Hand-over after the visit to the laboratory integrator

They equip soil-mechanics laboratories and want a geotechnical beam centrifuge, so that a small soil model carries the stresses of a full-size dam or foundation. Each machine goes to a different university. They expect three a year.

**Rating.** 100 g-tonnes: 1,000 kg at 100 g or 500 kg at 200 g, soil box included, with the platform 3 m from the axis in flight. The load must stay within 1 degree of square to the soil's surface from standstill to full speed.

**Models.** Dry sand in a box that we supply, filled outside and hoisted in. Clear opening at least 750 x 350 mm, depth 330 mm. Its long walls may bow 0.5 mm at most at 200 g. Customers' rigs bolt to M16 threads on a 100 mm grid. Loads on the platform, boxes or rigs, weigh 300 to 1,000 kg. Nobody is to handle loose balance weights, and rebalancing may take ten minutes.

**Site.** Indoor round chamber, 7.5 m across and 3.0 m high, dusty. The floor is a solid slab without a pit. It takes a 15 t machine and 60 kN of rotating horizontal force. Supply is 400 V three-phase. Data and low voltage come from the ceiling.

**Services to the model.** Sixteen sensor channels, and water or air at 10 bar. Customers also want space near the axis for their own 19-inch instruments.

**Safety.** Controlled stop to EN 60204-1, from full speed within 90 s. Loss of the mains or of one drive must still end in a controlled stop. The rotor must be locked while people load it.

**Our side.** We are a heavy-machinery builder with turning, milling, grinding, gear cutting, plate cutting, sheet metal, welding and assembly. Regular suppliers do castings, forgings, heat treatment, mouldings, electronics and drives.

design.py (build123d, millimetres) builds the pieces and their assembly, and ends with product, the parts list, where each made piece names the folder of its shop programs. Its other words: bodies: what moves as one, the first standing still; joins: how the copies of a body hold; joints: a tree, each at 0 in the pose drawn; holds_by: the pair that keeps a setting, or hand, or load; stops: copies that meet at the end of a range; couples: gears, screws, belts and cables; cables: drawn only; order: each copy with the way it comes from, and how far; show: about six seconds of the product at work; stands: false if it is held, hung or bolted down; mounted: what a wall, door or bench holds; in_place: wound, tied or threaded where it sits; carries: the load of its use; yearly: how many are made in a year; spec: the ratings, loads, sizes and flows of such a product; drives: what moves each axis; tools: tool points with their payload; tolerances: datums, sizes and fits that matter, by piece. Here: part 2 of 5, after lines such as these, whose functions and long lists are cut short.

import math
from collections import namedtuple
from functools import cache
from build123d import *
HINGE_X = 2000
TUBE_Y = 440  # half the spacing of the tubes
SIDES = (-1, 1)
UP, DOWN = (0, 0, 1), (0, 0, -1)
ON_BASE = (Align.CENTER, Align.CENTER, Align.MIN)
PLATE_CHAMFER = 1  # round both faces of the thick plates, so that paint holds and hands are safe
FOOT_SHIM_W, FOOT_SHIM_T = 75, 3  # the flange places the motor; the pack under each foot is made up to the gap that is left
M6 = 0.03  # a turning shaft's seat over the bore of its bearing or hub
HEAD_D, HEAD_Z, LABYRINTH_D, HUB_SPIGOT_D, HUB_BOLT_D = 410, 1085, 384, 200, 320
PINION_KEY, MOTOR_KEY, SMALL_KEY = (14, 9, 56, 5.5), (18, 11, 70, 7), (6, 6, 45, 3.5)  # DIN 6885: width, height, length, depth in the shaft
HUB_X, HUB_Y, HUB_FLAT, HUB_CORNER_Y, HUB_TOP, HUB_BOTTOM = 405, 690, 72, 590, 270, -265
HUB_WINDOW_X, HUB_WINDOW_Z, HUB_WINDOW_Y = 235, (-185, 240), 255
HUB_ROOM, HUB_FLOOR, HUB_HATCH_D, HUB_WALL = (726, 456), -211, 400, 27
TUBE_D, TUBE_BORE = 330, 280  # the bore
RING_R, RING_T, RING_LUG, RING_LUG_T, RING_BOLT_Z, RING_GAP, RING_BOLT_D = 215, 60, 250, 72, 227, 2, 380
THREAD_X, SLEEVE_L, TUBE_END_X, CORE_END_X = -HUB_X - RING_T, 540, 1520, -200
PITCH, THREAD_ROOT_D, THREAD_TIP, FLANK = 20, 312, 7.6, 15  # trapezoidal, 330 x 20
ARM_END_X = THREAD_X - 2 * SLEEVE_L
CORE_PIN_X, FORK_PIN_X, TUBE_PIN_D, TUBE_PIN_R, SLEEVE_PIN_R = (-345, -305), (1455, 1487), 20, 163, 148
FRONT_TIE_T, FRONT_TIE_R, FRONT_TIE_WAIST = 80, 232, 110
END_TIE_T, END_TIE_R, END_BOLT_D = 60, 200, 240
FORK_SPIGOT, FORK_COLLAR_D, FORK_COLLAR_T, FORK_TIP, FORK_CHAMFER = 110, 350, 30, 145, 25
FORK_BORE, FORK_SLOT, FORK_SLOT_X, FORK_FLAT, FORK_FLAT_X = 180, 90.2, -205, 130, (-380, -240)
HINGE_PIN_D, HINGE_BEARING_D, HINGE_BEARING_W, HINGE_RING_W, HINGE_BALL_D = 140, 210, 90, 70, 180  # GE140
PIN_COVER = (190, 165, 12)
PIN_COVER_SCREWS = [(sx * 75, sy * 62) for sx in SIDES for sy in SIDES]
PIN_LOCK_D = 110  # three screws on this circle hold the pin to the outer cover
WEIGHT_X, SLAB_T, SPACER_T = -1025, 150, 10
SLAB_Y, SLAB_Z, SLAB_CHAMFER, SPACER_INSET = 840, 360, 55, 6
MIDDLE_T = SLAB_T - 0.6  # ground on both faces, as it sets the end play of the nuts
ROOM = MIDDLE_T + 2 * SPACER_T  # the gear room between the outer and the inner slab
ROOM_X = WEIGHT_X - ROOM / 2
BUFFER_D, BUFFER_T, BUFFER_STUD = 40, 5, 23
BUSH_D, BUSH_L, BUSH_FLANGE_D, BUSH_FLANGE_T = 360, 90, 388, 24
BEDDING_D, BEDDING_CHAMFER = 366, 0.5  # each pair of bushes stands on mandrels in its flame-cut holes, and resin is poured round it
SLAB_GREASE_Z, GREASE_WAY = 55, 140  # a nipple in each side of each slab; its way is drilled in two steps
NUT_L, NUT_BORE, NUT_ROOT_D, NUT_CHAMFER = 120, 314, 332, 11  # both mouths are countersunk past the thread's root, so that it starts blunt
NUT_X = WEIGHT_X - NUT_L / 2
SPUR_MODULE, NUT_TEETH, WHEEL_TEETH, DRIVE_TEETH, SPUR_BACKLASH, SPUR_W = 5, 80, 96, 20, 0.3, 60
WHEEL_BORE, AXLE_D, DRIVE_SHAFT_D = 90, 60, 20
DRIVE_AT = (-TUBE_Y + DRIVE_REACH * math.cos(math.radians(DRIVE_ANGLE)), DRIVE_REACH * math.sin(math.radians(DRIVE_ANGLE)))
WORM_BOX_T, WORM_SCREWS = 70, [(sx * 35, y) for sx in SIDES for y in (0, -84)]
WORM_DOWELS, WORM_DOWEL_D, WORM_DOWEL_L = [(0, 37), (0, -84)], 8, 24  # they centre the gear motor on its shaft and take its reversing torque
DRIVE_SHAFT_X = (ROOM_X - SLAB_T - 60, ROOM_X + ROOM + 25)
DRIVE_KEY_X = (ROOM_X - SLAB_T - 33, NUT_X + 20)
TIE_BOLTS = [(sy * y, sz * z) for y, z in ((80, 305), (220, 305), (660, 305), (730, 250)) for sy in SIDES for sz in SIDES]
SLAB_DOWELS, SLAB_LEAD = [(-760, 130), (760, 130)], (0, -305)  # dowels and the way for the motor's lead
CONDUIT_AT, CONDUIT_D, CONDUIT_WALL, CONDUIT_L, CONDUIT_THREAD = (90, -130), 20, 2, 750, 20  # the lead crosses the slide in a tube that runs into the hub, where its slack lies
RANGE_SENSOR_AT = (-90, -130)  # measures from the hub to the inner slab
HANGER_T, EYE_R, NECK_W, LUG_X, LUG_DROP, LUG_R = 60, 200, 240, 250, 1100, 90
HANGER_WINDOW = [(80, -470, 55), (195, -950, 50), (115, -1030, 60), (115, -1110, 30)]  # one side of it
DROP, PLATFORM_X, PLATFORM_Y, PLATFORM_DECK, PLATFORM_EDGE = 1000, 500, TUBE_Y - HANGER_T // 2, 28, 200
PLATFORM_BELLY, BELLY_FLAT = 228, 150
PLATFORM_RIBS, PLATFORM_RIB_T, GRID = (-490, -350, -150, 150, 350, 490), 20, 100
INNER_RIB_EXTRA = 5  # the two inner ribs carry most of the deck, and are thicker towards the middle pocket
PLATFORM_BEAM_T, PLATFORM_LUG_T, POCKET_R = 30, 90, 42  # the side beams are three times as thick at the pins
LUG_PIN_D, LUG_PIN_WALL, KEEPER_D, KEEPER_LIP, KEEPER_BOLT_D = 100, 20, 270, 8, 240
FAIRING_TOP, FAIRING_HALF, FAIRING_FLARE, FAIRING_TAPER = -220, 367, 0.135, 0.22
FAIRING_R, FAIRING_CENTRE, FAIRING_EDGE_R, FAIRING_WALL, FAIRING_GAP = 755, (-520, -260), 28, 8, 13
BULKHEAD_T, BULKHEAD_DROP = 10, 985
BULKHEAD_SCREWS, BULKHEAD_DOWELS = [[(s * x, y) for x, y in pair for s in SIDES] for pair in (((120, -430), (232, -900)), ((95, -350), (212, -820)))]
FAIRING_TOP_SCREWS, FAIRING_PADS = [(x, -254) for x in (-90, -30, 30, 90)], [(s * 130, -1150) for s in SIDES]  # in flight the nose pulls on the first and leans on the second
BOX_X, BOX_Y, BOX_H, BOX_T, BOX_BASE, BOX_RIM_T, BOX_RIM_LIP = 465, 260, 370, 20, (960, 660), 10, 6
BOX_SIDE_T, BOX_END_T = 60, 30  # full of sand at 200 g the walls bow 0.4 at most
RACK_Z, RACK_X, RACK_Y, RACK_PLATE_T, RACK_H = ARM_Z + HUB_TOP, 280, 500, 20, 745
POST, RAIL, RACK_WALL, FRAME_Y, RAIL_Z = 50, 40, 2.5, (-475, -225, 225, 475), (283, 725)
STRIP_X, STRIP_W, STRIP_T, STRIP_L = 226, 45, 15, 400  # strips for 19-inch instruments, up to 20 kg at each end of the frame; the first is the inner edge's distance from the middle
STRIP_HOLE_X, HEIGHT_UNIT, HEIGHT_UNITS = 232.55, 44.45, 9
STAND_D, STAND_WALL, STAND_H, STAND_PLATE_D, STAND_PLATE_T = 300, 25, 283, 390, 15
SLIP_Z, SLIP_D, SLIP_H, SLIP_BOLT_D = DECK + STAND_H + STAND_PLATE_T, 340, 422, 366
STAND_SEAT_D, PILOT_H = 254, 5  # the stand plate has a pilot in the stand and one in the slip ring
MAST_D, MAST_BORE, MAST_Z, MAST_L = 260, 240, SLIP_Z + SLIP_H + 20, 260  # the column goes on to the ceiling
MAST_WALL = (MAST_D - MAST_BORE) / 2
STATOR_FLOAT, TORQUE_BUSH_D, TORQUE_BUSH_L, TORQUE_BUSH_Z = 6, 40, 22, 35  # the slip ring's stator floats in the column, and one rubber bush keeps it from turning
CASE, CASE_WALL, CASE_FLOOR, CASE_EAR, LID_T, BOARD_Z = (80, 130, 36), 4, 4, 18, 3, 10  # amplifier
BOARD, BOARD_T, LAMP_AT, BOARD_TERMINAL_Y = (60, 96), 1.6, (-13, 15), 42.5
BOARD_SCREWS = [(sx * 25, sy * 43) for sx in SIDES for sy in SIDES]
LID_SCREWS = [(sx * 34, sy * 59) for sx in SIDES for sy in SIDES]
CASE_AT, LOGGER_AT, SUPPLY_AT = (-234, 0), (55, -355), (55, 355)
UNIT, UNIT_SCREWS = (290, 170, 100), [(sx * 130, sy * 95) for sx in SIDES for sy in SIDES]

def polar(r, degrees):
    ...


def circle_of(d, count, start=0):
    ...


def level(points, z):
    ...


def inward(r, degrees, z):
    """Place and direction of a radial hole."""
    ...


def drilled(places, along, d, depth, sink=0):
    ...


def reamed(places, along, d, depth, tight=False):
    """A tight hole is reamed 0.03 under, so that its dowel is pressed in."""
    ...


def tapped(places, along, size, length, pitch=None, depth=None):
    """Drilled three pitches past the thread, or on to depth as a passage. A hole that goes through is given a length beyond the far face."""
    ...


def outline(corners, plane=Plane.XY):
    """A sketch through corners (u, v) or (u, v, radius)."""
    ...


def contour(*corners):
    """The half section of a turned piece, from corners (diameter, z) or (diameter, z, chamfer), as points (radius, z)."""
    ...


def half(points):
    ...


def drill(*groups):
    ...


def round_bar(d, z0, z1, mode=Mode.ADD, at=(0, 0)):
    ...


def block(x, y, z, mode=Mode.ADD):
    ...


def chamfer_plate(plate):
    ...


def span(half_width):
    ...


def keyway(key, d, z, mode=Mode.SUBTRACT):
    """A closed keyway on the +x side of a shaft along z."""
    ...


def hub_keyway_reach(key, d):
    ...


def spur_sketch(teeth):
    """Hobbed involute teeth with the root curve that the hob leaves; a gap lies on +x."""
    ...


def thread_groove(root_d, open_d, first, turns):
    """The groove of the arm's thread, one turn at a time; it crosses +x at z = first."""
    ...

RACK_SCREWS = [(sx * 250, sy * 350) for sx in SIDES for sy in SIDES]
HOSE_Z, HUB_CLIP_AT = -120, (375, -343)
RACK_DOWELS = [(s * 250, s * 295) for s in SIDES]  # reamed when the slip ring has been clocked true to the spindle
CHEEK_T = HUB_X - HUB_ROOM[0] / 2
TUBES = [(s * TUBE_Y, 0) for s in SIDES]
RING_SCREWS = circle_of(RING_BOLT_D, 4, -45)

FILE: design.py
HUB_HOLES = {"spindle": drilled(level(circle_of(HUB_BOLT_D, 16, 11.25), HUB_FLOOR), DOWN, 26, HUB_FLOOR - HUB_BOTTOM + 1),
             "rack": tapped(level(RACK_SCREWS, HUB_TOP), DOWN, 16, 30),
             "rings": tapped([(-HUB_X, y + u, v) for y, _ in TUBES for u, v in RING_SCREWS], (1, 0, 0), 16, 32),
             "dowels": reamed(level(RACK_DOWELS, HUB_TOP), DOWN, 10, 21, tight=True),
             "clip": tapped([(*HUB_CLIP_AT, HUB_TOP)], DOWN, 5, 14),
             "hose": tapped([(HUB_X, 0, HOSE_Z)], (-1, 0, 0), 24, 26, pitch=1.5, depth=CHEEK_T + 2),
             "conduit": tapped([(-HUB_X, *CONDUIT_AT)], (1, 0, 0), 25, 20, pitch=1.5, depth=CHEEK_T + 2),
             "range": tapped([(-HUB_X, *RANGE_SENSOR_AT)], (1, 0, 0), 18, CHEEK_T + 3, pitch=1)}


def hub_section(stock=0):
    side = [(HUB_CORNER_Y, HUB_BOTTOM, 10), (HUB_Y, -HUB_FLAT), (HUB_Y - 3, HUB_FLAT), (HUB_CORNER_Y - stock / 2, HUB_TOP + stock, 10)]
    return outline(side + [(-y, *rest) for y, *rest in side[::-1]], Plane.YZ)


def hub_skin(stock=0):
    with BuildPart() as skin:
        extrude(hub_section(stock), amount=HUB_X + stock, both=True)
        # the underside is drawn in between the cheeks, but for the boss that sits on the spindle
        extrude(outline([(-235, HUB_BOTTOM - 5), (235, HUB_BOTTOM - 5), (205, HUB_BOTTOM + 35, 25), (-205, HUB_BOTTOM + 35, 25)], Plane.XZ), amount=HUB_Y, both=True, mode=Mode.SUBTRACT)
        block(span(HUB_X + 5), span(HUB_WINDOW_Y + 5), (HUB_BOTTOM - 5, HUB_BOTTOM + 6), Mode.SUBTRACT)
        with Locations((0, 0, HUB_BOTTOM - stock)):
            Cone(HEAD_D / 2 + 1, HEAD_D / 2 + 4, 45, align=ON_BASE)
    return skin.part


def hub_room(stock=0):
    x, (low, high), wall = HUB_WINDOW_X, HUB_WINDOW_Z, HUB_WALL
    with BuildSketch(Plane.YZ) as hollow:  # each cheek is a box round the two tubes' sleeves
        side = [(HUB_CORNER_Y - 16, HUB_BOTTOM + 35, 25), (HUB_Y - wall, -HUB_FLAT + 7, 60), (HUB_Y - wall, HUB_FLAT - 7, 60), (HUB_CORNER_Y - 18, high, 25)]
        add(outline(side + [(-y, *rest) for y, *rest in side[::-1]]))
        with Locations(*TUBES):
            Circle(TUBE_D / 2 + wall, mode=Mode.SUBTRACT)
    with BuildPart() as room:
        for s in SIDES:
            extrude(outline([(-x, low, 30), (x, low, 30), (x, high, 30), (-x, high, 30)], Plane.XZ.offset(s * HUB_WINDOW_Y)), amount=s * (HUB_Y + 20 - HUB_WINDOW_Y))
            extrude(Pos(s * (x + wall), 0, 0) * hollow.sketch, amount=HUB_ROOM[0] / 2 - x - wall, dir=(s, 0, 0))
            with Locations(Plane.YZ):
                with Locations((s * TUBE_Y, 0)):
                    Cylinder(TUBE_D / 2 - stock, 2 * HUB_X + 40)
        block(span(x + wall), span(HUB_ROOM[1] / 2), (HUB_FLOOR + 6, high))
        block(span(HUB_HATCH_D / 2), span(HUB_HATCH_D / 2), (HUB_FLOOR + stock, 0))
        round_bar(HUB_HATCH_D, 0, HUB_TOP + 20)
        round_bar(HUB_SPIGOT_D - 2 * stock, HUB_BOTTOM - 20, 0)
    return room.part


@cache
def make_hub():
    with BuildPart() as hub:
        add(hub_skin())
        add(hub_room(), mode=Mode.SUBTRACT)
        drill(*HUB_HOLES.values())
    return hub.part


# Round pieces of the arm are drawn along z, which is the product's x.
# The lathe takes 650, so each tube is a plain length, a core and two threaded sleeves
TUBE_OD, SOCKET_D, PLUG_D = TUBE_D - 0.15, TUBE_BORE + 0.05, TUBE_BORE - 0.15
TUBE_X = 0.2 - HUB_X
SOCKETS = [(TUBE_X, CORE_END_X + 5), (TUBE_END_X - FORK_SPIGOT - 5, TUBE_END_X)]
SLEEVE_PIN = (SLEEVE_PIN_R, 0)


def radial_pins(d, rows, depth):
    """Two staggered rows of twelve, which carry 1.8 MN; the hub and the front tie cover them."""
    return [h for z, first in zip(rows, (7.5, 22.5)) for k in range(12) for h in reamed([(*polar(d / 2, first + 30 * k), z)], (*polar(-1, first + 30 * k), 0), TUBE_PIN_D, depth, tight=True)]


TUBE_HOLES = radial_pins(TUBE_D, CORE_PIN_X, 30) + radial_pins(TUBE_D, FORK_PIN_X, 30)


@cache
def make_arm_tube():
    with BuildPart() as tube:
        round_bar(TUBE_OD, TUBE_X, TUBE_END_X)
        round_bar(TUBE_BORE, TUBE_X, TUBE_END_X, Mode.SUBTRACT)
        for z0, z1 in SOCKETS:
            round_bar(SOCKET_D, z0, z1, Mode.SUBTRACT)
        drill(TUBE_HOLES)
    return tube.part


END_BOLTS = circle_of(END_BOLT_D, 16, 11.25)
CORE_HOLES = {"pins": radial_pins(TUBE_BORE, CORE_PIN_X, 38), "tie": tapped(level(END_BOLTS, ARM_END_X), UP, 20, 44)}


@cache
def make_tube_core():
    with BuildPart() as core:
        round_bar(PLUG_D, ARM_END_X, CORE_END_X)
        drill(*CORE_HOLES.values())
    return core.part


CREST_D, SLEEVE_CHAMFER = TUBE_D - 0.2, 0.5
SLEEVE_HOLES = reamed(level([SLEEVE_PIN], 0), UP, 8, 13) + reamed(level([SLEEVE_PIN], SLEEVE_L), DOWN, 8, 13, tight=True)


@cache
def make_threaded_sleeve():
    with BuildPart() as sleeve:
        round_bar(CREST_D, 0, SLEEVE_L)
        round_bar(SOCKET_D, 0, SLEEVE_L, Mode.SUBTRACT)
        chamfer(sleeve.edges().filter_by(GeomType.CIRCLE), SLEEVE_CHAMFER)
        for turn in thread_groove(THREAD_ROOT_D, TUBE_D + 4, -PITCH, SLEEVE_L // PITCH + 2):
            add(turn, mode=Mode.SUBTRACT)
        drill(SLEEVE_HOLES)
    return sleeve.part


# The ring grips the core between tube and sleeve, and holds the arm to the hub both ways.
RING_COUNTERBORE = (26, 17)
RING_HOLES = {"clamp": drilled([(RING_LUG_T, z, RING_T / 2) for z in span(RING_BOLT_Z)], (-1, 0, 0), 22, RING_LUG_T), "hub": drilled(level(RING_SCREWS[:2], 0), UP, 18, RING_T + 1),
              "sleeve": reamed(level([SLEEVE_PIN], 0), UP, 8, 12)}


def half_ring_sketch(stock=0):
    with BuildSketch() as ring:
        Circle(RING_R)
        RectangleRounded(2 * RING_LUG_T, 2 * RING_LUG, 6)
        Circle(PLUG_D / 2 - stock, mode=Mode.SUBTRACT)
        split(bisect_by=Plane.YZ.offset(RING_GAP))
    return ring.sketch


@cache
def make_retaining_half_ring():
    with BuildPart() as ring:
        extrude(half_ring_sketch(), amount=RING_T)
        for at in RING_SCREWS[:2]:
            round_bar(RING_COUNTERBORE[0], 0, RING_COUNTERBORE[1], Mode.SUBTRACT, at)
        drill(*RING_HOLES.values())
    return ring.part


CLIP_AT, TIE_HOSE_Y = (-TUBE_Y + 40, 196), 70
FRONT_TIE_HOLES = {"set": tapped([(y, -FRONT_TIE_R, FRONT_TIE_T / 2) for y, _ in TUBES], (0, 1, 0), 16, FRONT_TIE_R - TUBE_D / 2 + 5),
                   "cable": [h for z, way in ((0, UP), (FRONT_TIE_T, DOWN)) for h in tapped([(0, 0, z)], way, 20, 14, pitch=1.5, depth=FRONT_TIE_T / 2 + 1)],
                   "hose": tapped([(TIE_HOSE_Y, 0, 0)], UP, 24, 26, pitch=1.5, depth=FRONT_TIE_T + 1),
                   "clip": tapped([(*CLIP_AT, 0)], UP, 5, 14)}


def front_tie_sketch(stock=0):
    with BuildSketch() as shape:
        Rectangle(2 * TUBE_Y, 2 * FRONT_TIE_WAIST)
        with Locations(*TUBES):
            Circle(FRONT_TIE_R)
        fillet([v for v in shape.vertices() if abs(abs(v.Y) - FRONT_TIE_WAIST) < 1], 150)
        with Locations(*TUBES):
            Circle(TUBE_D / 2 - stock, mode=Mode.SUBTRACT)
    return shape.sketch


@cache
def make_front_tie():
    with BuildPart() as tie:
        extrude(front_tie_sketch(), amount=FRONT_TIE_T)
        chamfer_plate(tie)
        drill(*FRONT_TIE_HOLES.values())
    return tie.part


END_TIE_HOLES = {"bolts": drilled([(y + u, v, 0) for y, _ in TUBES for u, v in END_BOLTS], UP, 22, END_TIE_T + 1),
                 "buffers": tapped([(y, 0, END_TIE_T) for y in span(200)], DOWN, 8, BUFFER_STUD + 3)}


def end_tie_sketch():
    with BuildSketch() as shape:
        SlotCenterToCenter(2 * TUBE_Y, 2 * END_TIE_R)
    return shape.sketch


@cache
def make_end_tie():
    with BuildPart() as tie:
        extrude(end_tie_sketch(), amount=END_TIE_T)
        chamfer_plate(tie)
        drill(*END_TIE_HOLES.values())
    return tie.part


# The fork is drawn about its pin, which lies along x.
FORK_ROOT = TUBE_END_X - HINGE_X
FORK_END = FORK_ROOT - FORK_SPIGOT
FORK_RAMP = (FORK_FLAT_X[1] - FORK_FLAT_X[0] + 20) / (TUBE_D / 2 + 5 - FORK_FLAT)  # run to rise, where a flat runs out
FORK_HOLES = {"pins": radial_pins(TUBE_BORE, [x - HINGE_X for x in FORK_PIN_X], (TUBE_BORE - FORK_BORE) / 2 + 2),
              "cover": [h for s in SIDES for h in tapped([(s * FORK_FLAT, y, z) for z, y in PIN_COVER_SCREWS], (-s, 0, 0), 8, 16)]}


def fork_profile(stock=0):
    spigot, collar, body, root = PLUG_D / 2 + stock, FORK_COLLAR_D / 2, TUBE_OD / 2, FORK_ROOT - stock
    return [(PLUG_D / 2 - 4, FORK_END), (spigot, FORK_END + 8 + 2 * stock), (spigot, root), (collar, root), (collar, FORK_ROOT + FORK_COLLAR_T - 6), (body, FORK_ROOT + FORK_COLLAR_T),
            (body, FORK_TIP - FORK_CHAMFER), (body - FORK_CHAMFER, FORK_TIP)]


def fork_skin(stock=0):
    with BuildPart() as skin:
        revolve(half([(0, FORK_END), *fork_profile(stock), (0, FORK_TIP)]), Axis.Z)
        for s in SIDES:
            flat = [(s * (TUBE_D / 2 + 5), FORK_FLAT_X[0] - 20), (s * (FORK_FLAT + stock), FORK_FLAT_X[1] - FORK_RAMP * stock), (s * (FORK_FLAT + stock), FORK_TIP + 5), (s * (TUBE_D / 2 + 5), FORK_TIP + 5)]
            extrude(outline(flat, Plane.XZ), amount=TUBE_D, both=True, mode=Mode.SUBTRACT)
    return skin.part


def fork_room(stock=0):
    with BuildPart() as room:
        w = FORK_SLOT / 2 - stock
        slot = [(-w - stock - 4, FORK_SLOT_X - 50, 35), (w + stock + 4, FORK_SLOT_X - 50, 35), (w + stock + 4, -150), (w, 2.5 * stock - 140), (w, FORK_TIP + 20), (-w, FORK_TIP + 20), (-w, 2.5 * stock - 140), (-w - stock - 4, -150)]
        extrude(outline(slot, Plane.XZ), amount=TUBE_D / 2 + 20, both=True)
        revolve(half([(0, FORK_END - 20), (FORK_BORE / 2, FORK_END - 20), (FORK_BORE / 2, FORK_SLOT_X - 90, 40), (30, FORK_SLOT_X - 20), (0, FORK_SLOT_X - 20)]), Axis.Z)
        with Locations(Plane.YZ):
            Cylinder(HINGE_PIN_D / 2 - stock, TUBE_D + 40)
    return room.part


@cache
def make_fork():
    with BuildPart() as fork:
        add(fork_skin())
        add(fork_room(), mode=Mode.SUBTRACT)
        drill(*FORK_HOLES.values())
    return fork.part


HINGE_PIN_HALF, HINGE_JOURNAL_D = FORK_FLAT - 0.5, HINGE_PIN_D - 0.03
PIN_LOCK_SCREWS = circle_of(PIN_LOCK_D, 3, 180)
HINGE_PIN_HOLES = tapped([(0, 0, HINGE_PIN_HALF)], DOWN, 20, 35) + tapped(level(PIN_LOCK_SCREWS, HINGE_PIN_HALF), DOWN, 10, 18)  # the middle one is for the puller


def hinge_pin_contour(stock=0):
    d = HINGE_JOURNAL_D + 2 * stock
    return contour((0, -HINGE_PIN_HALF), (d, -HINGE_PIN_HALF, 3 + stock), (d, HINGE_PIN_HALF, 3 + stock), (0, HINGE_PIN_HALF))


@cache
def make_hinge_pin():
    with BuildPart() as pin:
        revolve(half(hinge_pin_contour()), Axis.Z)
        drill(HINGE_PIN_HOLES)
    return pin.part


@cache
def make_pin_cover():
    with BuildPart() as cover:
        with BuildSketch():
            RectangleRounded(*PIN_COVER[:2], 6)
            with Locations(*PIN_COVER_SCREWS):
                Circle(4.75, mode=Mode.SUBTRACT)
        extrude(amount=PIN_COVER[2])
    return cover.part


@cache
def make_pin_lock_plate():
    with BuildPart() as plate:
        add(make_pin_cover())
        for at in PIN_LOCK_SCREWS:
            round_bar(11.5, 0, PIN_COVER[2], Mode.SUBTRACT, at)
    return plate.part


# ---------------------------------------------------------------- counterweight
EYE_HOLES = tapped([(y, SLAB_Z, SLAB_T / 2) for y, _ in TUBES], (0, -1, 0), 30, 50)
TIE_BOLT_HOLES = drilled(level(TIE_BOLTS, 0), UP, 26, SLAB_T + 1)


def grease_ways(d):
    """From both sides of a slab to the circle of this diameter round each tube: to the bushes and threads, or to the nuts' teeth."""
    depth = math.ceil(SLAB_Y - TUBE_Y - math.sqrt((d / 2) ** 2 - SLAB_GREASE_Z ** 2)) + 4
    return {"grease": [h for s in SIDES for h in tapped([(s * SLAB_Y, SLAB_GREASE_Z, SLAB_T / 2)], (-s, 0, 0), 16, 12, pitch=1.5, depth=GREASE_WAY)],
            "grease ways": [h for s in SIDES for h in drilled([(s * (SLAB_Y - GREASE_WAY), SLAB_GREASE_Z, SLAB_T / 2)], (-s, 0, 0), 12, depth - GREASE_WAY)]}


def gear_room_d(teeth):
    return SPUR_MODULE * (teeth + 2) + 14


AXLE_SPIGOT_D, AXLE_SPIGOT_L, DRIVE_BUSH, LEAD_CLIP_AT, LEAD_NOTCH_W = 25, 24, (23, 25), (12, -228), 50
OUTER_SLAB_HOLES = {"eyes": EYE_HOLES, "lead": tapped([(*SLAB_LEAD, 0)], UP, 20, 14, pitch=1.5, depth=SLAB_T + 1), **grease_ways(BEDDING_D), "bolts": TIE_BOLT_HOLES,
                    "dowels": reamed(level(SLAB_DOWELS, SLAB_T), DOWN, 20, 26), "axle": reamed([(0, 0, SLAB_T)], DOWN, AXLE_SPIGOT_D, AXLE_SPIGOT_L + 2),
                    "shaft": reamed([(*DRIVE_AT, SLAB_T)], DOWN, DRIVE_BUSH[0], SLAB_T + 2),
                    "motor": tapped([(DRIVE_AT[0] + u, DRIVE_AT[1] + v, 0) for u, v in WORM_SCREWS], UP, 8, 24),
                    "motor dowels": reamed([(DRIVE_AT[0] + u, DRIVE_AT[1] + v, 0) for u, v in WORM_DOWELS], UP, WORM_DOWEL_D, WORM_DOWEL_L / 2 + 1, tight=True)}
MIDDLE_SLAB_HOLES = {"eyes": EYE_HOLES, **grease_ways(gear_room_d(NUT_TEETH)), "bolts": TIE_BOLT_HOLES, "dowels": reamed(level(SLAB_DOWELS, MIDDLE_T), DOWN, 20, 26, tight=True) + reamed(level(SLAB_DOWELS, 0), UP, 20, 26, tight=True)}
INNER_SLAB_HOLES = {"eyes": EYE_HOLES, "lead": tapped([(*CONDUIT_AT, SLAB_T)], DOWN, CONDUIT_D, CONDUIT_THREAD + 3, pitch=1.5, depth=SLAB_T + 1), "clip": tapped([(*LEAD_CLIP_AT, 0)], UP, 5, 14),
                    **grease_ways(BEDDING_D), "axle grease": tapped([(0, 0, SLAB_T)], DOWN, 16, 12, pitch=1.5, depth=SLAB_T - AXLE_SPIGOT_L - 4),
                    "bolts": tapped(level(TIE_BOLTS, 0), UP, 24, 45), "dowels": reamed(level(SLAB_DOWELS, 0), UP, 20, 26), "axle": reamed([(0, 0, 0)], UP, AXLE_SPIGOT_D, AXLE_SPIGOT_L + 2),
                    "shaft": reamed([(*DRIVE_AT, 0)], UP, DRIVE_BUSH[0], DRIVE_BUSH[1] + 0.5),
                    "buffers": tapped([(s * (TUBE_Y + 200), 0, SLAB_T) for s in SIDES], DOWN, 8, BUFFER_STUD + 3)}


def slab_sketch(inset=0):
    y, z, c = SLAB_Y - inset, SLAB_Z - inset, SLAB_CHAMFER
    return outline([(y, c - z), (y, z - c), (y - c, z), (c - y, z), (-y, z - c), (-y, c - z), (c - y, -z), (y - c, -z)])


def gear_room_sketch():
    """Room for both nuts, the link wheel, the pinion and the motor's lead"""
    with BuildSketch() as room:
        for at, teeth in ((TUBES[0], NUT_TEETH), (TUBES[1], NUT_TEETH), ((0, 0), WHEEL_TEETH), (DRIVE_AT, DRIVE_TEETH)):
            with Locations(at):
                Circle(gear_room_d(teeth) / 2)
        fillet([v for v in room.vertices() if sum(v in e.vertices() for e in room.edges()) == 2 and len({round(e.radius) for e in room.edges() if v in e.vertices()}) == 2], 20)
        with Locations((SLAB_LEAD[0], SLAB_LEAD[1] / 2)):
            SlotCenterToCenter(-SLAB_LEAD[1], LEAD_NOTCH_W, rotation=90)
    return room.sketch


def end_slab_sketch():
    with BuildSketch() as shape:
        add(slab_sketch())
        with Locations(*TUBES):
            Circle(BEDDING_D / 2, mode=Mode.SUBTRACT)
    return shape.sketch


def end_slab(holes):
    with BuildPart() as slab:
        extrude(end_slab_sketch(), amount=SLAB_T)
        chamfer(slab.edges().filter_by(GeomType.LINE).filter_by(Plane.XY), PLATE_CHAMFER)
        chamfer(slab.edges().filter_by(GeomType.CIRCLE), BEDDING_CHAMFER)
        drill(*holes.values())
    return slab.part


@cache
def make_outer_slab():
    return end_slab(OUTER_SLAB_HOLES)


@cache
def make_inner_slab():
    return end_slab(INNER_SLAB_HOLES)


@cache
def make_middle_slab():
    with BuildPart() as slab:
        extrude(slab_sketch(), amount=MIDDLE_T)
        chamfer_plate(slab)
        extrude(gear_room_sketch(), amount=MIDDLE_T, mode=Mode.SUBTRACT)
        drill(*MIDDLE_SLAB_HOLES.values())
    return slab.part


@cache
def make_slab_spacer():
    with BuildPart() as spacer:
        with BuildSketch():
            add(slab_sketch(SPACER_INSET))
            add(gear_room_sketch(), mode=Mode.SUBTRACT)
            with Locations(*TIE_BOLTS):
                Circle(13.5, mode=Mode.SUBTRACT)
            with Locations(*SLAB_DOWELS):
                Circle(10.5, mode=Mode.SUBTRACT)
        extrude(amount=SPACER_T)
    return spacer.part


GUIDE_BUSH = contour((TUBE_D + 0.2, -BUSH_L, 2), (BUSH_D, -BUSH_L, 2), (BUSH_D, 0), (BUSH_FLANGE_D, 0), (BUSH_FLANGE_D, BUSH_FLANGE_T, 1), (TUBE_D + 0.2, BUSH_FLANGE_T, 2))
GUIDE_BUSH_HOLES = drilled(*inward(BEDDING_D / 2, 0, -SLAB_T / 2), 10, (BEDDING_D - TUBE_D) / 2 + 2)


@cache
def make_guide_bush():
    with BuildPart() as bush:
        revolve(half(GUIDE_BUSH), Axis.Z)
        drill(GUIDE_BUSH_HOLES)
    return bush.part


@cache
def make_bush_bedding():
    with BuildPart() as bedding:
        round_bar(BEDDING_D, -BUSH_L, 0)
        round_bar(BUSH_D, -BUSH_L, 0, Mode.SUBTRACT)
        drill(GUIDE_BUSH_HOLES)  # a waxed rod keeps the grease's way open
    return bedding.part


@cache
def make_lead_conduit():
    with BuildPart() as conduit:
        round_bar(CONDUIT_D, 0, CONDUIT_L)
        round_bar(CONDUIT_D - 2 * CONDUIT_WALL, 0, CONDUIT_L, Mode.SUBTRACT)
    return conduit.part


NUT_GROOVE_Z = (ARM_END_X + PITCH // 2 - NUT_X) % PITCH  # opposite the sleeves' ridge


@cache
def make_ring_nut():
    with BuildPart() as nut:
        extrude(spur_sketch(NUT_TEETH), amount=NUT_L)
        round_bar(NUT_BORE, 0, NUT_L, Mode.SUBTRACT)
        chamfer([e for e in nut.edges().filter_by(GeomType.CIRCLE) if abs(e.radius - NUT_BORE / 2) < 0.01], NUT_CHAMFER)
        for turn in thread_groove(NUT_ROOT_D, NUT_BORE - 4, NUT_GROOVE_Z - 2 * PITCH, NUT_L // PITCH + 2):
            add(turn, mode=Mode.SUBTRACT)
    return nut.part


@cache
def make_link_wheel():
    with BuildPart() as wheel:
        extrude(spur_sketch(WHEEL_TEETH), amount=SPUR_W)
        round_bar(WHEEL_BORE, 0, SPUR_W, Mode.SUBTRACT)
    return wheel.part


WHEEL_BUSH = contour((AXLE_D, -BUSH_FLANGE_T, 1), (130, -BUSH_FLANGE_T, 1), (130, 0), (WHEEL_BORE + 0.06, 0), (WHEEL_BORE + 0.06, SPUR_W + 0.5, 1), (AXLE_D, SPUR_W + 0.5, 1))
AXLE_COLLAR_Z = NUT_X - ROOM_X + SPUR_W + 1
WHEEL_AXLE = contour((0, -AXLE_SPIGOT_L), (AXLE_SPIGOT_D - 0.05, -AXLE_SPIGOT_L, 1), (AXLE_SPIGOT_D - 0.05, 1.5), (AXLE_D - 0.1, 1.5, 1), (AXLE_D - 0.1, AXLE_COLLAR_Z), (98, AXLE_COLLAR_Z, 1), (98, ROOM, 1),
                     (AXLE_SPIGOT_D + 0.05, ROOM), (AXLE_SPIGOT_D + 0.05, ROOM + AXLE_SPIGOT_L, 1), (0, ROOM + AXLE_SPIGOT_L))  # pressed into the inner slab, free in the outer
AXLE_GREASE_Z = AXLE_COLLAR_Z - SPUR_W / 2
AXLE_HOLES = drilled([(0, 0, ROOM + AXLE_SPIGOT_L)], DOWN, 14.5, math.ceil(ROOM + AXLE_SPIGOT_L - AXLE_GREASE_Z) + 4) + drilled(*inward(AXLE_D / 2, 270, AXLE_GREASE_Z), 5, AXLE_D / 2)


@cache
def make_wheel_bush():
    with BuildPart() as bush:
        revolve(half(WHEEL_BUSH), Axis.Z)
    return bush.part


@cache
def make_wheel_axle():
    with BuildPart() as axle:
        revolve(half(WHEEL_AXLE), Axis.Z)
        drill(AXLE_HOLES)
    return axle.part


DRIVE_HUB_D = 50
DRIVE_PINION = contour((DRIVE_SHAFT_D, -BUSH_FLANGE_T, 0.5), (DRIVE_HUB_D, -BUSH_FLANGE_T, 1), (DRIVE_HUB_D, 0), (SPUR_MODULE * (DRIVE_TEETH + 2), 0), (SPUR_MODULE * (DRIVE_TEETH + 2), SPUR_W), (DRIVE_SHAFT_D, SPUR_W, 0.5))
DRIVE_PINION_HOLES = tapped([(0, DRIVE_HUB_D / 2, -BUSH_FLANGE_T / 2)], (0, -1, 0), 6, 18)


@cache
def make_drive_pinion():
    with BuildPart() as pinion:
        extrude(spur_sketch(DRIVE_TEETH), amount=SPUR_W)
        round_bar(DRIVE_HUB_D, -BUSH_FLANGE_T, 0)
        chamfer(pinion.faces().sort_by(Axis.Z)[0].edges(), 1)
        round_bar(DRIVE_SHAFT_D, -BUSH_FLANGE_T, SPUR_W, Mode.SUBTRACT)
        chamfer([e for e in pinion.edges().filter_by(GeomType.CIRCLE) if abs(e.radius - DRIVE_SHAFT_D / 2) < 0.01], 0.5)
        block((0, hub_keyway_reach(SMALL_KEY, DRIVE_SHAFT_D)), span(SMALL_KEY[0] / 2), (-BUSH_FLANGE_T, SPUR_W), Mode.SUBTRACT)
        drill(DRIVE_PINION_HOLES)
    return pinion.part


DRIVE_JOURNAL_D = DRIVE_SHAFT_D - 0.05
DRIVE_SHAFT = contour((0, DRIVE_SHAFT_X[0]), (DRIVE_JOURNAL_D, DRIVE_SHAFT_X[0], 1), (DRIVE_JOURNAL_D, DRIVE_SHAFT_X[1], 1), (0, DRIVE_SHAFT_X[1]))


@cache
def make_drive_shaft():
    with BuildPart() as shaft:
        revolve(half(DRIVE_SHAFT), Axis.Z)
        for z in DRIVE_KEY_X:
            keyway(SMALL_KEY, DRIVE_SHAFT_D, z)
    return shaft.part


# ---------------------------------------------------------------- basket
# Hanger, bulkhead and fairing are drawn about the hinge, with z outward from the hanger's inner face.
LUGS = [(x, -LUG_DROP) for x in span(LUG_X)]
KEEPER_SCREWS = [polar(KEEPER_BOLT_D / 2, a) for a in (65, 115, 245, 295)]  # clear of the flanks of the eye, which carry the load
HINGE_SEAT_D, SERVICE_DROP = HINGE_BEARING_D - M6, 420
SERVICE_SCREWS = [(x, -SERVICE_DROP) for x in span(70)]
SHEAR_PIN_D, SHEAR_PIN_L = 20, 40
HANGER_HOLES = {"keepers": tapped(level(KEEPER_SCREWS, HANGER_T), DOWN, 8, 20) + tapped(level(KEEPER_SCREWS, 0), UP, 8, 20),
                "bulkhead": tapped(level(BULKHEAD_SCREWS, HANGER_T), DOWN, 20, 34, depth=HANGER_T + 1),
                "dowels": reamed(level(BULKHEAD_DOWELS, HANGER_T), DOWN, SHEAR_PIN_D, SHEAR_PIN_L - BULKHEAD_T, tight=True),
                "fairing": drilled(level(FAIRING_TOP_SCREWS, HANGER_T), DOWN, 17.5, HANGER_T + 1),
                "service": tapped(level(SERVICE_SCREWS, 0), UP, 8, 18)}


@cache
def make_hanger():
    with BuildPart() as hanger:
        with BuildSketch() as shape:
            Circle(EYE_R)
            reach, foot = LUG_X + LUG_R + 20, -LUG_DROP - LUG_R
            add(outline([(-NECK_W / 2, -100), (-NECK_W / 2, -230, 300), (-reach, foot, LUG_R - 8), (reach, foot, LUG_R - 8), (NECK_W / 2, -230, 300), (NECK_W / 2, -100)]))
            fillet([v for v in shape.vertices() if abs(abs(v.X) - NECK_W / 2) < 1 and v.Y > -170], 40)
            add(outline(HANGER_WINDOW + [(-x, *rest) for x, *rest in HANGER_WINDOW[::-1]]), mode=Mode.SUBTRACT)
            Circle(HINGE_SEAT_D / 2, mode=Mode.SUBTRACT)
            with Locations(*LUGS):
                Circle(LUG_PIN_D / 2, mode=Mode.SUBTRACT)
        extrude(amount=HANGER_T)
        drill(*HANGER_HOLES.values())
    return hanger.part


KEEPER_RECESS = (HINGE_RING_W - HANGER_T) / 2
KEEPER_T = KEEPER_RECESS + KEEPER_LIP
KEEPER = contour((HINGE_BEARING_D + 0.2, 0, 1), (KEEPER_D, 0, 1), (KEEPER_D, KEEPER_T, 1), (194, KEEPER_T, 1), (194, KEEPER_RECESS), (HINGE_BEARING_D + 0.2, KEEPER_RECESS))
KEEPER_HOLES = drilled(level(KEEPER_SCREWS, KEEPER_T), DOWN, 9, KEEPER_T + 1, sink=18)


@cache
def make_keeper_ring():
    with BuildPart() as keeper:
        revolve(half(KEEPER), Axis.Z)
        drill(KEEPER_HOLES)
    return keeper.part


LUG_Z = DROP - LUG_DROP
GRID_HOLES = tapped([(i * GRID, j * GRID, 0) for i in range(-4, 5) for j in range(-3, 4)], DOWN, 16, PLATFORM_DECK + 4)  # M16 on a 100 grid
PLATFORM_POCKETS = [((a + b) / 2, b - a - PLATFORM_RIB_T - (2 * INNER_RIB_EXTRA if a == -b else 0), 2 * (PLATFORM_Y - (PLATFORM_LUG_T if abs(a + b) == 2 * LUG_X else PLATFORM_BEAM_T)))
                    for a, b in zip(PLATFORM_RIBS, PLATFORM_RIBS[1:])]  # middle, width and length

@cache
def make_platform():
    side = [(PLATFORM_Y, 0), (PLATFORM_Y, -PLATFORM_EDGE), (BELLY_FLAT, -PLATFORM_BELLY)]
    with BuildPart() as platform:
        extrude(outline(side + [(-y, z) for y, z in side[::-1]], Plane.YZ), amount=PLATFORM_X, both=True)
        with BuildSketch(Plane.XY.offset(-PLATFORM_DECK)):
            for x, width, length in PLATFORM_POCKETS:
                with Locations((x, 0)):
                    RectangleRounded(width, length, POCKET_R)
        extrude(amount=-PLATFORM_BELLY, mode=Mode.SUBTRACT)
        with Locations(*[Location((x, 0, LUG_Z), (90, 0, 0)) for x in span(LUG_X)]):
            Cylinder(LUG_PIN_D / 2, 2 * PLATFORM_Y, mode=Mode.SUBTRACT)
        drill(GRID_HOLES)
    return platform.part


# Each pin runs right across, so that it takes the hangers' overhang itself and only presses on the side beams. The caps are screwed to its ends, and no hole weakens a lug
LUG_JOURNAL_D, LUG_PIN_HALF, LUG_CAP_D, LUG_CAP_T = LUG_PIN_D - 0.08, PLATFORM_Y + HANGER_T - 1, 130, 10
LUG_PIN = [(LUG_JOURNAL_D / 2 - lead, z) for lead, z in ((0.4, -LUG_PIN_HALF), (0, 3 - LUG_PIN_HALF), (0, LUG_PIN_HALF - 3), (0.4, LUG_PIN_HALF))]
LUG_SCREWS = circle_of(LUG_PIN_D - LUG_PIN_WALL, 4, 45)
LUG_PIN_HOLES = [h for s in SIDES for h in tapped(level(LUG_SCREWS, s * LUG_PIN_HALF), (0, 0, -s), 10, 18)]


@cache
def make_platform_pin():
    with BuildPart() as pin:
        revolve(half([(0, -LUG_PIN_HALF), *LUG_PIN, (0, LUG_PIN_HALF)]), Axis.Z)
        round_bar(LUG_PIN_D - 2 * LUG_PIN_WALL, *span(LUG_PIN_HALF), Mode.SUBTRACT)
        drill(LUG_PIN_HOLES)
    return pin.part


@cache
def make_pin_cap():
    with BuildPart() as cap:
        with BuildSketch():
            Circle(LUG_CAP_D / 2)
            with Locations(*LUG_SCREWS):
                Circle(5.5, mode=Mode.SUBTRACT)
        extrude(amount=LUG_CAP_T)
    return cap.part


def fairing_half_width(y, z):
    return FAIRING_HALF + FAIRING_FLARE * (FAIRING_TOP - y) - FAIRING_TAPER * z


FAIRING_SEAT = HANGER_T + BULKHEAD_T
FAIRING_SCREWS, FAIRING_DOWELS = [[(s * round(fairing_half_width(y, FAIRING_SEAT) - 36), y) for y in rows for s in SIDES] for rows in ((-290, -612, -935), (-419, -806))]
FAIRING_HOLES = {"rim": tapped(level(FAIRING_SCREWS, FAIRING_SEAT), UP, 16, 32), "top": tapped(level(FAIRING_TOP_SCREWS, FAIRING_SEAT), UP, 16, 34),
                 "dowels": reamed(level(FAIRING_DOWELS, FAIRING_SEAT), UP, SHEAR_PIN_D, SHEAR_PIN_L - BULKHEAD_T, tight=True)}
FAIRING_SEATS, FAIRING_SEAT_D = FAIRING_SCREWS + FAIRING_DOWELS + FAIRING_TOP_SCREWS + FAIRING_PADS, 44
FAIRING_BOSS_Z, FAIRING_TOP_BOSS_H = FAIRING_SEAT + 3, 70


def fairing_body(inset, start):
    """A nose that is one arc from the side and a wedge from above, set in from the skin by inset."""
    far, top, (centre_y, centre_z) = FAIRING_R + FAIRING_CENTRE[1] + 20, FAIRING_TOP - inset, FAIRING_CENTRE
    with BuildPart() as body:
        for z in (start, far):
            low, high = centre_y - FAIRING_R - 20, top - 0.035 * z
            with BuildSketch(Plane.XY.offset(z)):
                Polygon(*[(s * (fairing_half_width(y, z) - 1.03 * inset), y) for s, y in ((1, low), (1, high), (-1, high), (-1, low))], align=None)
        loft(ruled=True)
        with Locations(Location((0, centre_y, centre_z), (0, 90, 0))):
            Cylinder(FAIRING_R - inset, 2000, mode=Mode.INTERSECT)
        fillet([e for e in body.edges() if e.bounding_box().max.Z > start + 1], FAIRING_EDGE_R - inset)
    return body.part


@cache
def fairing_casting(stock=0):
    with BuildPart() as bosses:
        for spots, foot, tip, height in ((FAIRING_SCREWS + FAIRING_DOWELS, 32, 19, 50), (FAIRING_TOP_SCREWS, 29.5, 25, FAIRING_TOP_BOSS_H), (FAIRING_PADS, 23, 24, 130)):
            with Locations(*level(spots, FAIRING_BOSS_Z)):
                Cone(foot, tip, height, align=ON_BASE)
        for at in FAIRING_SEATS:
            round_bar(FAIRING_SEAT_D, FAIRING_SEAT - stock, FAIRING_SEAT + 4, at=at)
        with Locations(*level(FAIRING_PADS, FAIRING_SEAT - 5)):  # the pads are cored out down to the skin, so that they freeze with it
            Cone(18, 17, 140, align=ON_BASE, mode=Mode.SUBTRACT)
    with BuildPart() as room:
        add(fairing_body(FAIRING_WALL, -20))
        add(bosses.part, mode=Mode.SUBTRACT)
        extrude(outline([(-3.5, 340), (3.5, 340), (5, 520), (-5, 520)], Plane.XZ), amount=1300, mode=Mode.SUBTRACT)  # a spine inside the nose
    with BuildPart() as fairing:
        add(fairing_body(0, FAIRING_GAP))
        add(room.part, mode=Mode.SUBTRACT)
        extrude(outline([(-150, -10), (150, -10), (145, FAIRING_SEAT - 4, 10), (-145, FAIRING_SEAT - 4, 10)], Plane.XZ.offset(-FAIRING_TOP - 10)), amount=40, mode=Mode.SUBTRACT)
    return fairing.part


@cache
def make_fairing():
    with BuildPart() as fairing:
        add(fairing_casting())
        drill(*FAIRING_HOLES.values())
    return fairing.part


BULKHEAD_HOLES = reamed(level(BULKHEAD_DOWELS + FAIRING_DOWELS, BULKHEAD_T), DOWN, SHEAR_PIN_D, BULKHEAD_T + 2)  # the dowels carry the fairing's 90 kN without help from friction


@cache
def make_bulkhead():
    top = FAIRING_TOP - FAIRING_WALL - 6
    with BuildPart() as bulkhead:
        with BuildSketch():
            add(outline([(s * (fairing_half_width(y, FAIRING_SEAT) - FAIRING_WALL - 3), y, 22) for s, y in ((1, -BULKHEAD_DROP), (1, top), (-1, top), (-1, -BULKHEAD_DROP))]))
            tongue, end = FAIRING_PADS[1][0] + 35, FAIRING_PADS[1][1] - 30
            add(outline([(-tongue, 10 - BULKHEAD_DROP), (-tongue, end, 22), (tongue, end, 22), (tongue, 10 - BULKHEAD_DROP)]))
            with Locations(*FAIRING_SCREWS, *FAIRING_TOP_SCREWS):
                Circle(9, mode=Mode.SUBTRACT)
            with Locations(*BULKHEAD_SCREWS):
                Circle(11, mode=Mode.SUBTRACT)
        extrude(amount=BULKHEAD_T)
        drill(BULKHEAD_HOLES)
    return bulkhead.part


# The container is for dry sand, and has no seals. Its walls are drawn lying flat, standing on y = 0, with z outward.
# A hoist carries it in from the outer end by its four eyes, with the slings between the forks.
WALL_X, WALL_Y, BOX_ROOM_Y = BOX_X - BOX_END_T / 2, BOX_Y - BOX_SIDE_T / 2, BOX_Y - BOX_SIDE_T
SEAM_SCREWS = [35 + 60 * k for k in range(6)]
SIDE_SCREWS, SIDE_FOOT_SCREWS, END_SCREWS, BOX_EYES = (-390, -130, 130, 390), range(-385, 386, 110), (-120, 0, 120), span(200)


def wall_screws(along_sides):
    return [(x, y) for x in along_sides for y in span(WALL_Y)] + [(x, y) for x in span(WALL_X) for y in END_SCREWS]


RIM_SCREWS = wall_screws(SIDE_SCREWS)
BOX_BOLTS = [(x * GRID, y * GRID) for x in (-4, 0, 4) for y in (-3, 3)]
BOX_BASE_HOLES = drilled(level(wall_screws(SIDE_FOOT_SCREWS), 0), UP, 11, BOX_T + 1, sink=22.5)


def edge_holes(foot, top, thickness):
    return tapped([(u, 0, thickness / 2) for u in foot], (0, 1, 0), 10, 24) + tapped([(u, BOX_H, thickness / 2) for u in top], (0, -1, 0), 10, 28)


BOX_SIDE_HOLES = {"seam": drilled([(x, y, BOX_SIDE_T) for x in span(WALL_X) for y in SEAM_SCREWS], DOWN, 11, BOX_SIDE_T + 1), "edges": edge_holes(SIDE_FOOT_SCREWS, SIDE_SCREWS, BOX_SIDE_T),
                  "eyes": tapped([(x, BOX_H, BOX_SIDE_T / 2) for x in BOX_EYES], (0, -1, 0), 16, 31)}
BOX_END_HOLES = {"seam": [h for s in SIDES for h in tapped([(s * BOX_ROOM_Y, y, BOX_END_T / 2) for y in SEAM_SCREWS], (-s, 0, 0), 10, 24)], "edges": edge_holes(END_SCREWS, END_SCREWS, BOX_END_T)}
BOX_FLUTES, FLUTE_W, FLUTE_DEPTH = (-160, -55, 55, 160), 10, 2


@cache
def make_container_base():
    with BuildPart() as base:
        with BuildSketch():
            RectangleRounded(*BOX_BASE, 12)
            with Locations(*BOX_BOLTS):
                Circle(10, mode=Mode.SUBTRACT)
        extrude(amount=BOX_T)
        drill(BOX_BASE_HOLES)
    return base.part


@cache
def make_container_side():
    with BuildPart() as side:
        block(span(BOX_X), (0, BOX_H), (0, BOX_SIDE_T))
        drill(*BOX_SIDE_HOLES.values())
    return side.part


@cache
def make_container_end():
    with BuildPart() as end:
        block(span(BOX_ROOM_Y), (0, BOX_H), (0, BOX_END_T))
        for u in BOX_FLUTES:
            block((u - FLUTE_W / 2, u + FLUTE_W / 2), (0, BOX_H), (BOX_END_T - FLUTE_DEPTH, BOX_END_T), Mode.SUBTRACT)
        drill(*BOX_END_HOLES.values())
    return end.part


@cache
def make_container_rim():
    with BuildPart() as rim:
        with BuildSketch():
            RectangleRounded(2 * (BOX_X + BOX_RIM_LIP), 2 * (BOX_Y + BOX_RIM_LIP), 8)
            RectangleRounded(2 * (BOX_X - BOX_END_T - BOX_RIM_LIP), 2 * (BOX_ROOM_Y - BOX_RIM_LIP), 15, mode=Mode.SUBTRACT)
            with Locations(*RIM_SCREWS):
                Circle(5.5, mode=Mode.SUBTRACT)
            with Locations(*[(x, y) for x in BOX_EYES for y in span(WALL_Y)]):
                Circle(26, mode=Mode.SUBTRACT)
        extrude(amount=BOX_RIM_T)
    return rim.part


# ---------------------------------------------------------------- rack and rotary stack
STAND_SCREWS = circle_of(STAND_D - STAND_WALL, 6, 30)
SLIP_SCREWS = circle_of(SLIP_BOLT_D, 6)
CASE_SCREWS = [(x, y) for x in span(28) for y in span(CASE[1] / 2 + CASE_EAR / 2)]
PLATE_LEAD, PLATE_SENSOR_LEAD = (0, 178), (80, 160)
STAND_DOWELS = circle_of(STAND_D - STAND_WALL, 2)
RACK_PLATE_HOLES = {"hub": drilled(level(RACK_SCREWS, RACK_PLATE_T), DOWN, 17.5, RACK_PLATE_T + 1),
                    "stand": drilled(level(STAND_SCREWS, 0), UP, 11, RACK_PLATE_T + 1),
                    "lead": tapped([(*PLATE_LEAD, RACK_PLATE_T)], DOWN, 20, RACK_PLATE_T + 3, pitch=1.5),
                    "sensor lead": tapped([(*PLATE_SENSOR_LEAD, RACK_PLATE_T)], DOWN, 12, RACK_PLATE_T + 3, pitch=1.5),
                    "hub dowels": reamed(level(RACK_DOWELS, RACK_PLATE_T), DOWN, 10, RACK_PLATE_T + 2),
                    "stand dowels": reamed(level(STAND_DOWELS, 0), UP, 10, RACK_PLATE_T + 2, tight=True),
                    "units": tapped([(at[0] + u, at[1] + v, RACK_PLATE_T) for at in (LOGGER_AT, SUPPLY_AT) for u, v in UNIT_SCREWS], DOWN, 6, RACK_PLATE_T + 3),
                    "case": tapped([(CASE_AT[0] + u, CASE_AT[1] + v, RACK_PLATE_T) for u, v in CASE_SCREWS], DOWN, 6, RACK_PLATE_T + 3)}


def rack_plate_sketch():
    with BuildSketch() as shape:
        RectangleRounded(2 * RACK_X + 16, 2 * RACK_Y + 16, 8)
    return shape.sketch


@cache
def make_rack_plate():
    with BuildPart() as plate:
        extrude(rack_plate_sketch(), amount=RACK_PLATE_T)
        chamfer_plate(plate)
        drill(*RACK_PLATE_HOLES.values())
    return plate.part


TUBE_CORNER = 4
CROSS_RAIL_L, BAY_RAIL_L, MIDDLE_RAIL_L = 2 * (RACK_X - POST), FRAME_Y[1] - FRAME_Y[0] - POST, FRAME_Y[2] - FRAME_Y[1] - POST


def rail_vent(length):
    return drilled([(0, -RAIL / 2, length / 2)], (0, 1, 0), 5, RACK_WALL + 1)


def square_tube(size, length, holes=()):
    with BuildPart() as tube:
        with BuildSketch():
            RectangleRounded(size, size, TUBE_CORNER)
            RectangleRounded(size - 2 * RACK_WALL, size - 2 * RACK_WALL, TUBE_CORNER - RACK_WALL, mode=Mode.SUBTRACT)
        extrude(amount=length)
        if holes:
            drill(holes)
    return tube.part


@cache
def make_rack_post():
    return square_tube(POST, RACK_H)


@cache
def make_cross_rail():
    return square_tube(RAIL, CROSS_RAIL_L, rail_vent(CROSS_RAIL_L))


@cache
def make_bay_rail():
    return square_tube(RAIL, BAY_RAIL_L, rail_vent(BAY_RAIL_L))


@cache
def make_middle_rail():
    return square_tube(RAIL, MIDDLE_RAIL_L, rail_vent(MIDDLE_RAIL_L))


# Drawn from the middle of the frame's opening, with z outward. The holes are symmetrical, so that one strip serves left and right
STRIP_HOLES = tapped([(STRIP_HOLE_X, (k - (HEIGHT_UNITS - 1) / 2) * HEIGHT_UNIT + v, STRIP_T) for k in range(HEIGHT_UNITS) for v in (-15.875, 0, 15.875)], DOWN, 6, STRIP_T + 3)


@cache
def make_instrument_strip():
    with BuildPart() as strip:
        block((STRIP_X, STRIP_X + STRIP_W), span(STRIP_L / 2), (0, STRIP_T))
        drill(STRIP_HOLES)
    return strip.part


STAND = contour((STAND_D - 2 * STAND_WALL, 0, 1), (STAND_D, 0, 1), (STAND_D, STAND_H, 1), (STAND_SEAT_D, STAND_H, 1), (STAND_SEAT_D, STAND_H - PILOT_H - 1), (STAND_D - 2 * STAND_WALL, STAND_H - PILOT_H - 3))
STAND_PORT_Z = 160
STAND_HOLES = {"ends": tapped(level(STAND_SCREWS, 0), UP, 10, 24) + tapped(level(STAND_SCREWS, STAND_H), DOWN, 10, 24),
               "dowels": reamed(level(STAND_DOWELS, 0), UP, 10, 21),
               "ports": [h for s in SIDES for h in tapped([(s * STAND_D / 2, 0, STAND_PORT_Z)], (-s, 0, 0), 20, STAND_WALL + 5, pitch=1.5)]}


@cache
def make_slip_ring_stand():
    with BuildPart() as stand:
        revolve(half(STAND), Axis.Z)
        drill(*STAND_HOLES.values())
    return stand.part


STAND_PLATE_BORE, STAND_PLATE_TOP = 200, STAND_PLATE_T + PILOT_H
STAND_PLATE = contour((STAND_PLATE_BORE, -PILOT_H, 1), (STAND_SEAT_D - 0.15, -PILOT_H, 1), (STAND_SEAT_D - 0.15, 0), (STAND_PLATE_D, 0, 1), (STAND_PLATE_D, STAND_PLATE_T, 1),
                      (STAND_D - 0.15, STAND_PLATE_T), (STAND_D - 0.15, STAND_PLATE_TOP, 1), (STAND_PLATE_BORE, STAND_PLATE_TOP, 1))
STAND_PLATE_HOLES = {"stand": drilled(level(STAND_SCREWS, STAND_PLATE_TOP), DOWN, 11, STAND_PLATE_TOP + 1), "slip": tapped(level(SLIP_SCREWS, STAND_PLATE_T), DOWN, 8, STAND_PLATE_T + 3)}


@cache
def make_stand_plate():
    with BuildPart() as plate:
        revolve(half(STAND_PLATE), Axis.Z)
        drill(*STAND_PLATE_HOLES.values())
    return plate.part


MAST = contour((MAST_BORE, 0, 1), (MAST_D, 0, 1), (MAST_D, MAST_L, 1), (MAST_BORE, MAST_L, 1))
MAST_HOLES = drilled(*inward(MAST_D / 2, 90, TORQUE_BUSH_Z), TORQUE_BUSH_D, MAST_WALL + 4)


@cache
def make_ceiling_column():
    with BuildPart() as column:
        revolve(half(MAST), Axis.Z)
        drill(MAST_HOLES)
    return column.part


GLAND_Z, CASE_POST_R, BOARD_POST_D, CASE_CORNER = 22, 6, 8, 4.5
CASE_HOLES = {"ears": drilled(level(CASE_SCREWS, CASE_FLOOR), DOWN, 6.6, CASE_FLOOR + 1), "lid": tapped(level(LID_SCREWS, CASE[2]), DOWN, 4, 10), "board": tapped(level(BOARD_SCREWS, BOARD_Z), DOWN, 3, 6),
              "glands": [h for s in SIDES for h in tapped([(0, s * CASE[1] / 2, GLAND_Z)], (0, -s, 0), 12, CASE_WALL + 4, pitch=1.5)]}


def case_pocket(step=False):
    """The room in the case; below the board, ledges in the four corners carry it."""
    x, y = CASE[0] / 2 - CASE_WALL, CASE[1] / 2 - CASE_WALL
    u, v = LID_SCREWS[-1][0] - CASE_POST_R, LID_SCREWS[-1][1] - CASE_POST_R
    if step:
        u, v = BOARD_SCREWS[-1][0] - BOARD_POST_D / 2, BOARD_SCREWS[-1][1] - BOARD_POST_D / 2
    quarter = [(x, v, CASE_CORNER), (u, v, 3), (u, y, CASE_CORNER)]
    return outline([(sx * p, sy * q, r) for sx, sy in ((1, 1), (-1, 1), (-1, -1), (1, -1)) for p, q, r in quarter[::sx * sy]])


@cache
def make_amplifier_case():
    with BuildPart() as case:
        with BuildSketch():
            RectangleRounded(CASE[0], CASE[1] + 2 * CASE_EAR, 5)
        extrude(amount=CASE_FLOOR)
        with BuildSketch():
            RectangleRounded(*CASE[:2], 5)
        extrude(amount=CASE[2])
        extrude(Pos(0, 0, BOARD_Z) * case_pocket(), amount=CASE[2], mode=Mode.SUBTRACT)
        extrude(Pos(0, 0, CASE_FLOOR) * case_pocket(step=True), amount=BOARD_Z, mode=Mode.SUBTRACT)
        drill(*CASE_HOLES.values())
    return case.part


@cache
def make_amplifier_lid():
    with BuildPart() as lid:
        with BuildSketch():
            RectangleRounded(*CASE[:2], 5)
            with Locations(*LID_SCREWS):
                Circle(2.25, mode=Mode.SUBTRACT)
            with Locations(LAMP_AT):
                Circle(3, mode=Mode.SUBTRACT)
        extrude(amount=LID_T)
    return lid.part


@cache
def make_amplifier_board():
    with BuildPart() as board:
        with BuildSketch():
            Rectangle(*BOARD)
            with Locations(*BOARD_SCREWS):
                Circle(1.6, mode=Mode.SUBTRACT)
        extrude(amount=BOARD_T)
    return board.part


# ---------------------------------------------------------------- bought parts
def hexagon(flats, z0, z1, mode=Mode.ADD):
    with BuildSketch(Plane.XY.offset(z0)) as six:
        RegularPolygon(flats / 2, 6, major_radius=False)
    extrude(six.sketch, amount=z1 - z0, mode=mode)


def turned(*corners, mode=Mode.ADD):
    revolve(half(contour(*corners)), Axis.Z, mode=mode)


def stubs(places, along, d, length):
    """Glands, sockets and plugs that stand on a unit's case."""
    with Locations(*[Plane(origin=at, z_dir=along) for at in places]):
        Cylinder(d / 2, 0.4 * length, align=ON_BASE)
        Cylinder(0.4 * d, length, align=ON_BASE)


CAP_HEAD = {3: (5.5, 2.5), 4: (7, 3), 5: (8.5, 4), 6: (10, 5), 8: (13, 6), 10: (16, 8), 12: (18, 10), 16: (24, 14), 20: (30, 17)}  # diameter, key


@cache
def make_cap_screw(d, length):
    head, key = CAP_HEAD[d]
    with BuildPart() as screw:
        turned((0, -length), (d, -length, 0.1 * d), (d, 0), (head, 0), (head, d, 0.08 * d), (0, d))
        hexagon(key, 0.45 * d, d, Mode.SUBTRACT)
    return screw.part


@cache
def make_countersunk_screw(d, length):
    with BuildPart() as screw:
        turned((0, -length), (d, -length, 0.1 * d), (d, -0.62 * d), (2.24 * d, 0), (0, 0))
        hexagon({8: 5, 10: 6}[d], -0.44 * d, 0, Mode.SUBTRACT)
    return screw.part


@cache
def make_hexagon_bolt(d, length):
    with BuildPart() as bolt:
        turned((0, -length), (d, -length, 0.6), (d, 0), (0, 0))
        hexagon(1.5 * d, 0, 0.625 * d)
    return bolt.part


@cache
def make_set_screw(d, length):
    with BuildPart() as screw:
        turned((0, -length), (d, -length, 0.6), (d, 0), (0, 0))
        hexagon(d / 2, -0.6 * d, 0, Mode.SUBTRACT)
    return screw.part


@cache
def make_dowel(d, length):
    with BuildPart() as dowel:
        turned((0, 0), (d, 0, 0.1 * d), (d, length, 0.1 * d), (0, length))
    return dowel.part


@cache
def make_nut(d, height):
    with BuildPart() as nut:
        hexagon(1.5 * d, 0, height)
        round_bar(d, 0, height, Mode.SUBTRACT)
    return nut.part


@cache
def make_flat_ring(bore, outside, thickness):
    with BuildPart() as ring:
        round_bar(outside, 0, thickness)
        round_bar(bore, 0, thickness, Mode.SUBTRACT)
    return ring.part


def make_washer(d, thickness):
    return make_flat_ring(*{20: (21, 37), 24: (25, 44)}[d], thickness)


@cache
def make_foot_shim():
    with BuildPart() as shim:
        with BuildSketch():
            RectangleRounded(FOOT_SHIM_W, FOOT_SHIM_W, 5)
            with Locations((0, -FOOT_SHIM_W / 2)):
                SlotCenterToCenter(FOOT_SHIM_W, 21, rotation=90, mode=Mode.SUBTRACT)
        extrude(amount=FOOT_SHIM_T)
    return shim.part


ANCHOR_D, ANCHOR_H, ANCHOR_NUT_H = 30, 98, 32  # each rod goes on 400 into the floor, where it is bonded


@cache
def make_anchor():
    with BuildPart() as anchor:
        turned((0, 0), (ANCHOR_D, 0), (ANCHOR_D, ANCHOR_H, 2), (0, ANCHOR_H))
    return anchor.part


@cache
def make_anchor_nut():
    with BuildPart() as nut:
        turned((0, 0), (64, 0), (64, 4), (46, 8), (0, 8))
        hexagon(46, 0, ANCHOR_NUT_H)
        round_bar(ANCHOR_D, 0, ANCHOR_NUT_H, Mode.SUBTRACT)
    return nut.part


ROLLER_LEAN = math.radians(13)


def rollers(bearing):
    """A taper roller's diameter, its half angle, its distance from the cones' apex and the height of that apex."""
    d, reach = 0.235 * (bearing.outside - bearing.bore), (bearing.bore + bearing.outside) / 4 / math.sin(ROLLER_LEAN)
    return d, math.atan(d / 2 / reach), reach, bearing.width - 0.53 * bearing.cone - reach * math.cos(ROLLER_LEAN)


@cache
def make_bearing_cup(bearing):
    _, taper, _, apex = rollers(bearing)
    slope = 2 * math.tan(ROLLER_LEAN + taper)
    with BuildPart() as cup:
        turned((0.08 - apex * slope, 0), (bearing.outside, 0, 1.5), (bearing.outside, bearing.cup), (0.08 + (bearing.cup - apex) * slope, bearing.cup))
    return cup.part
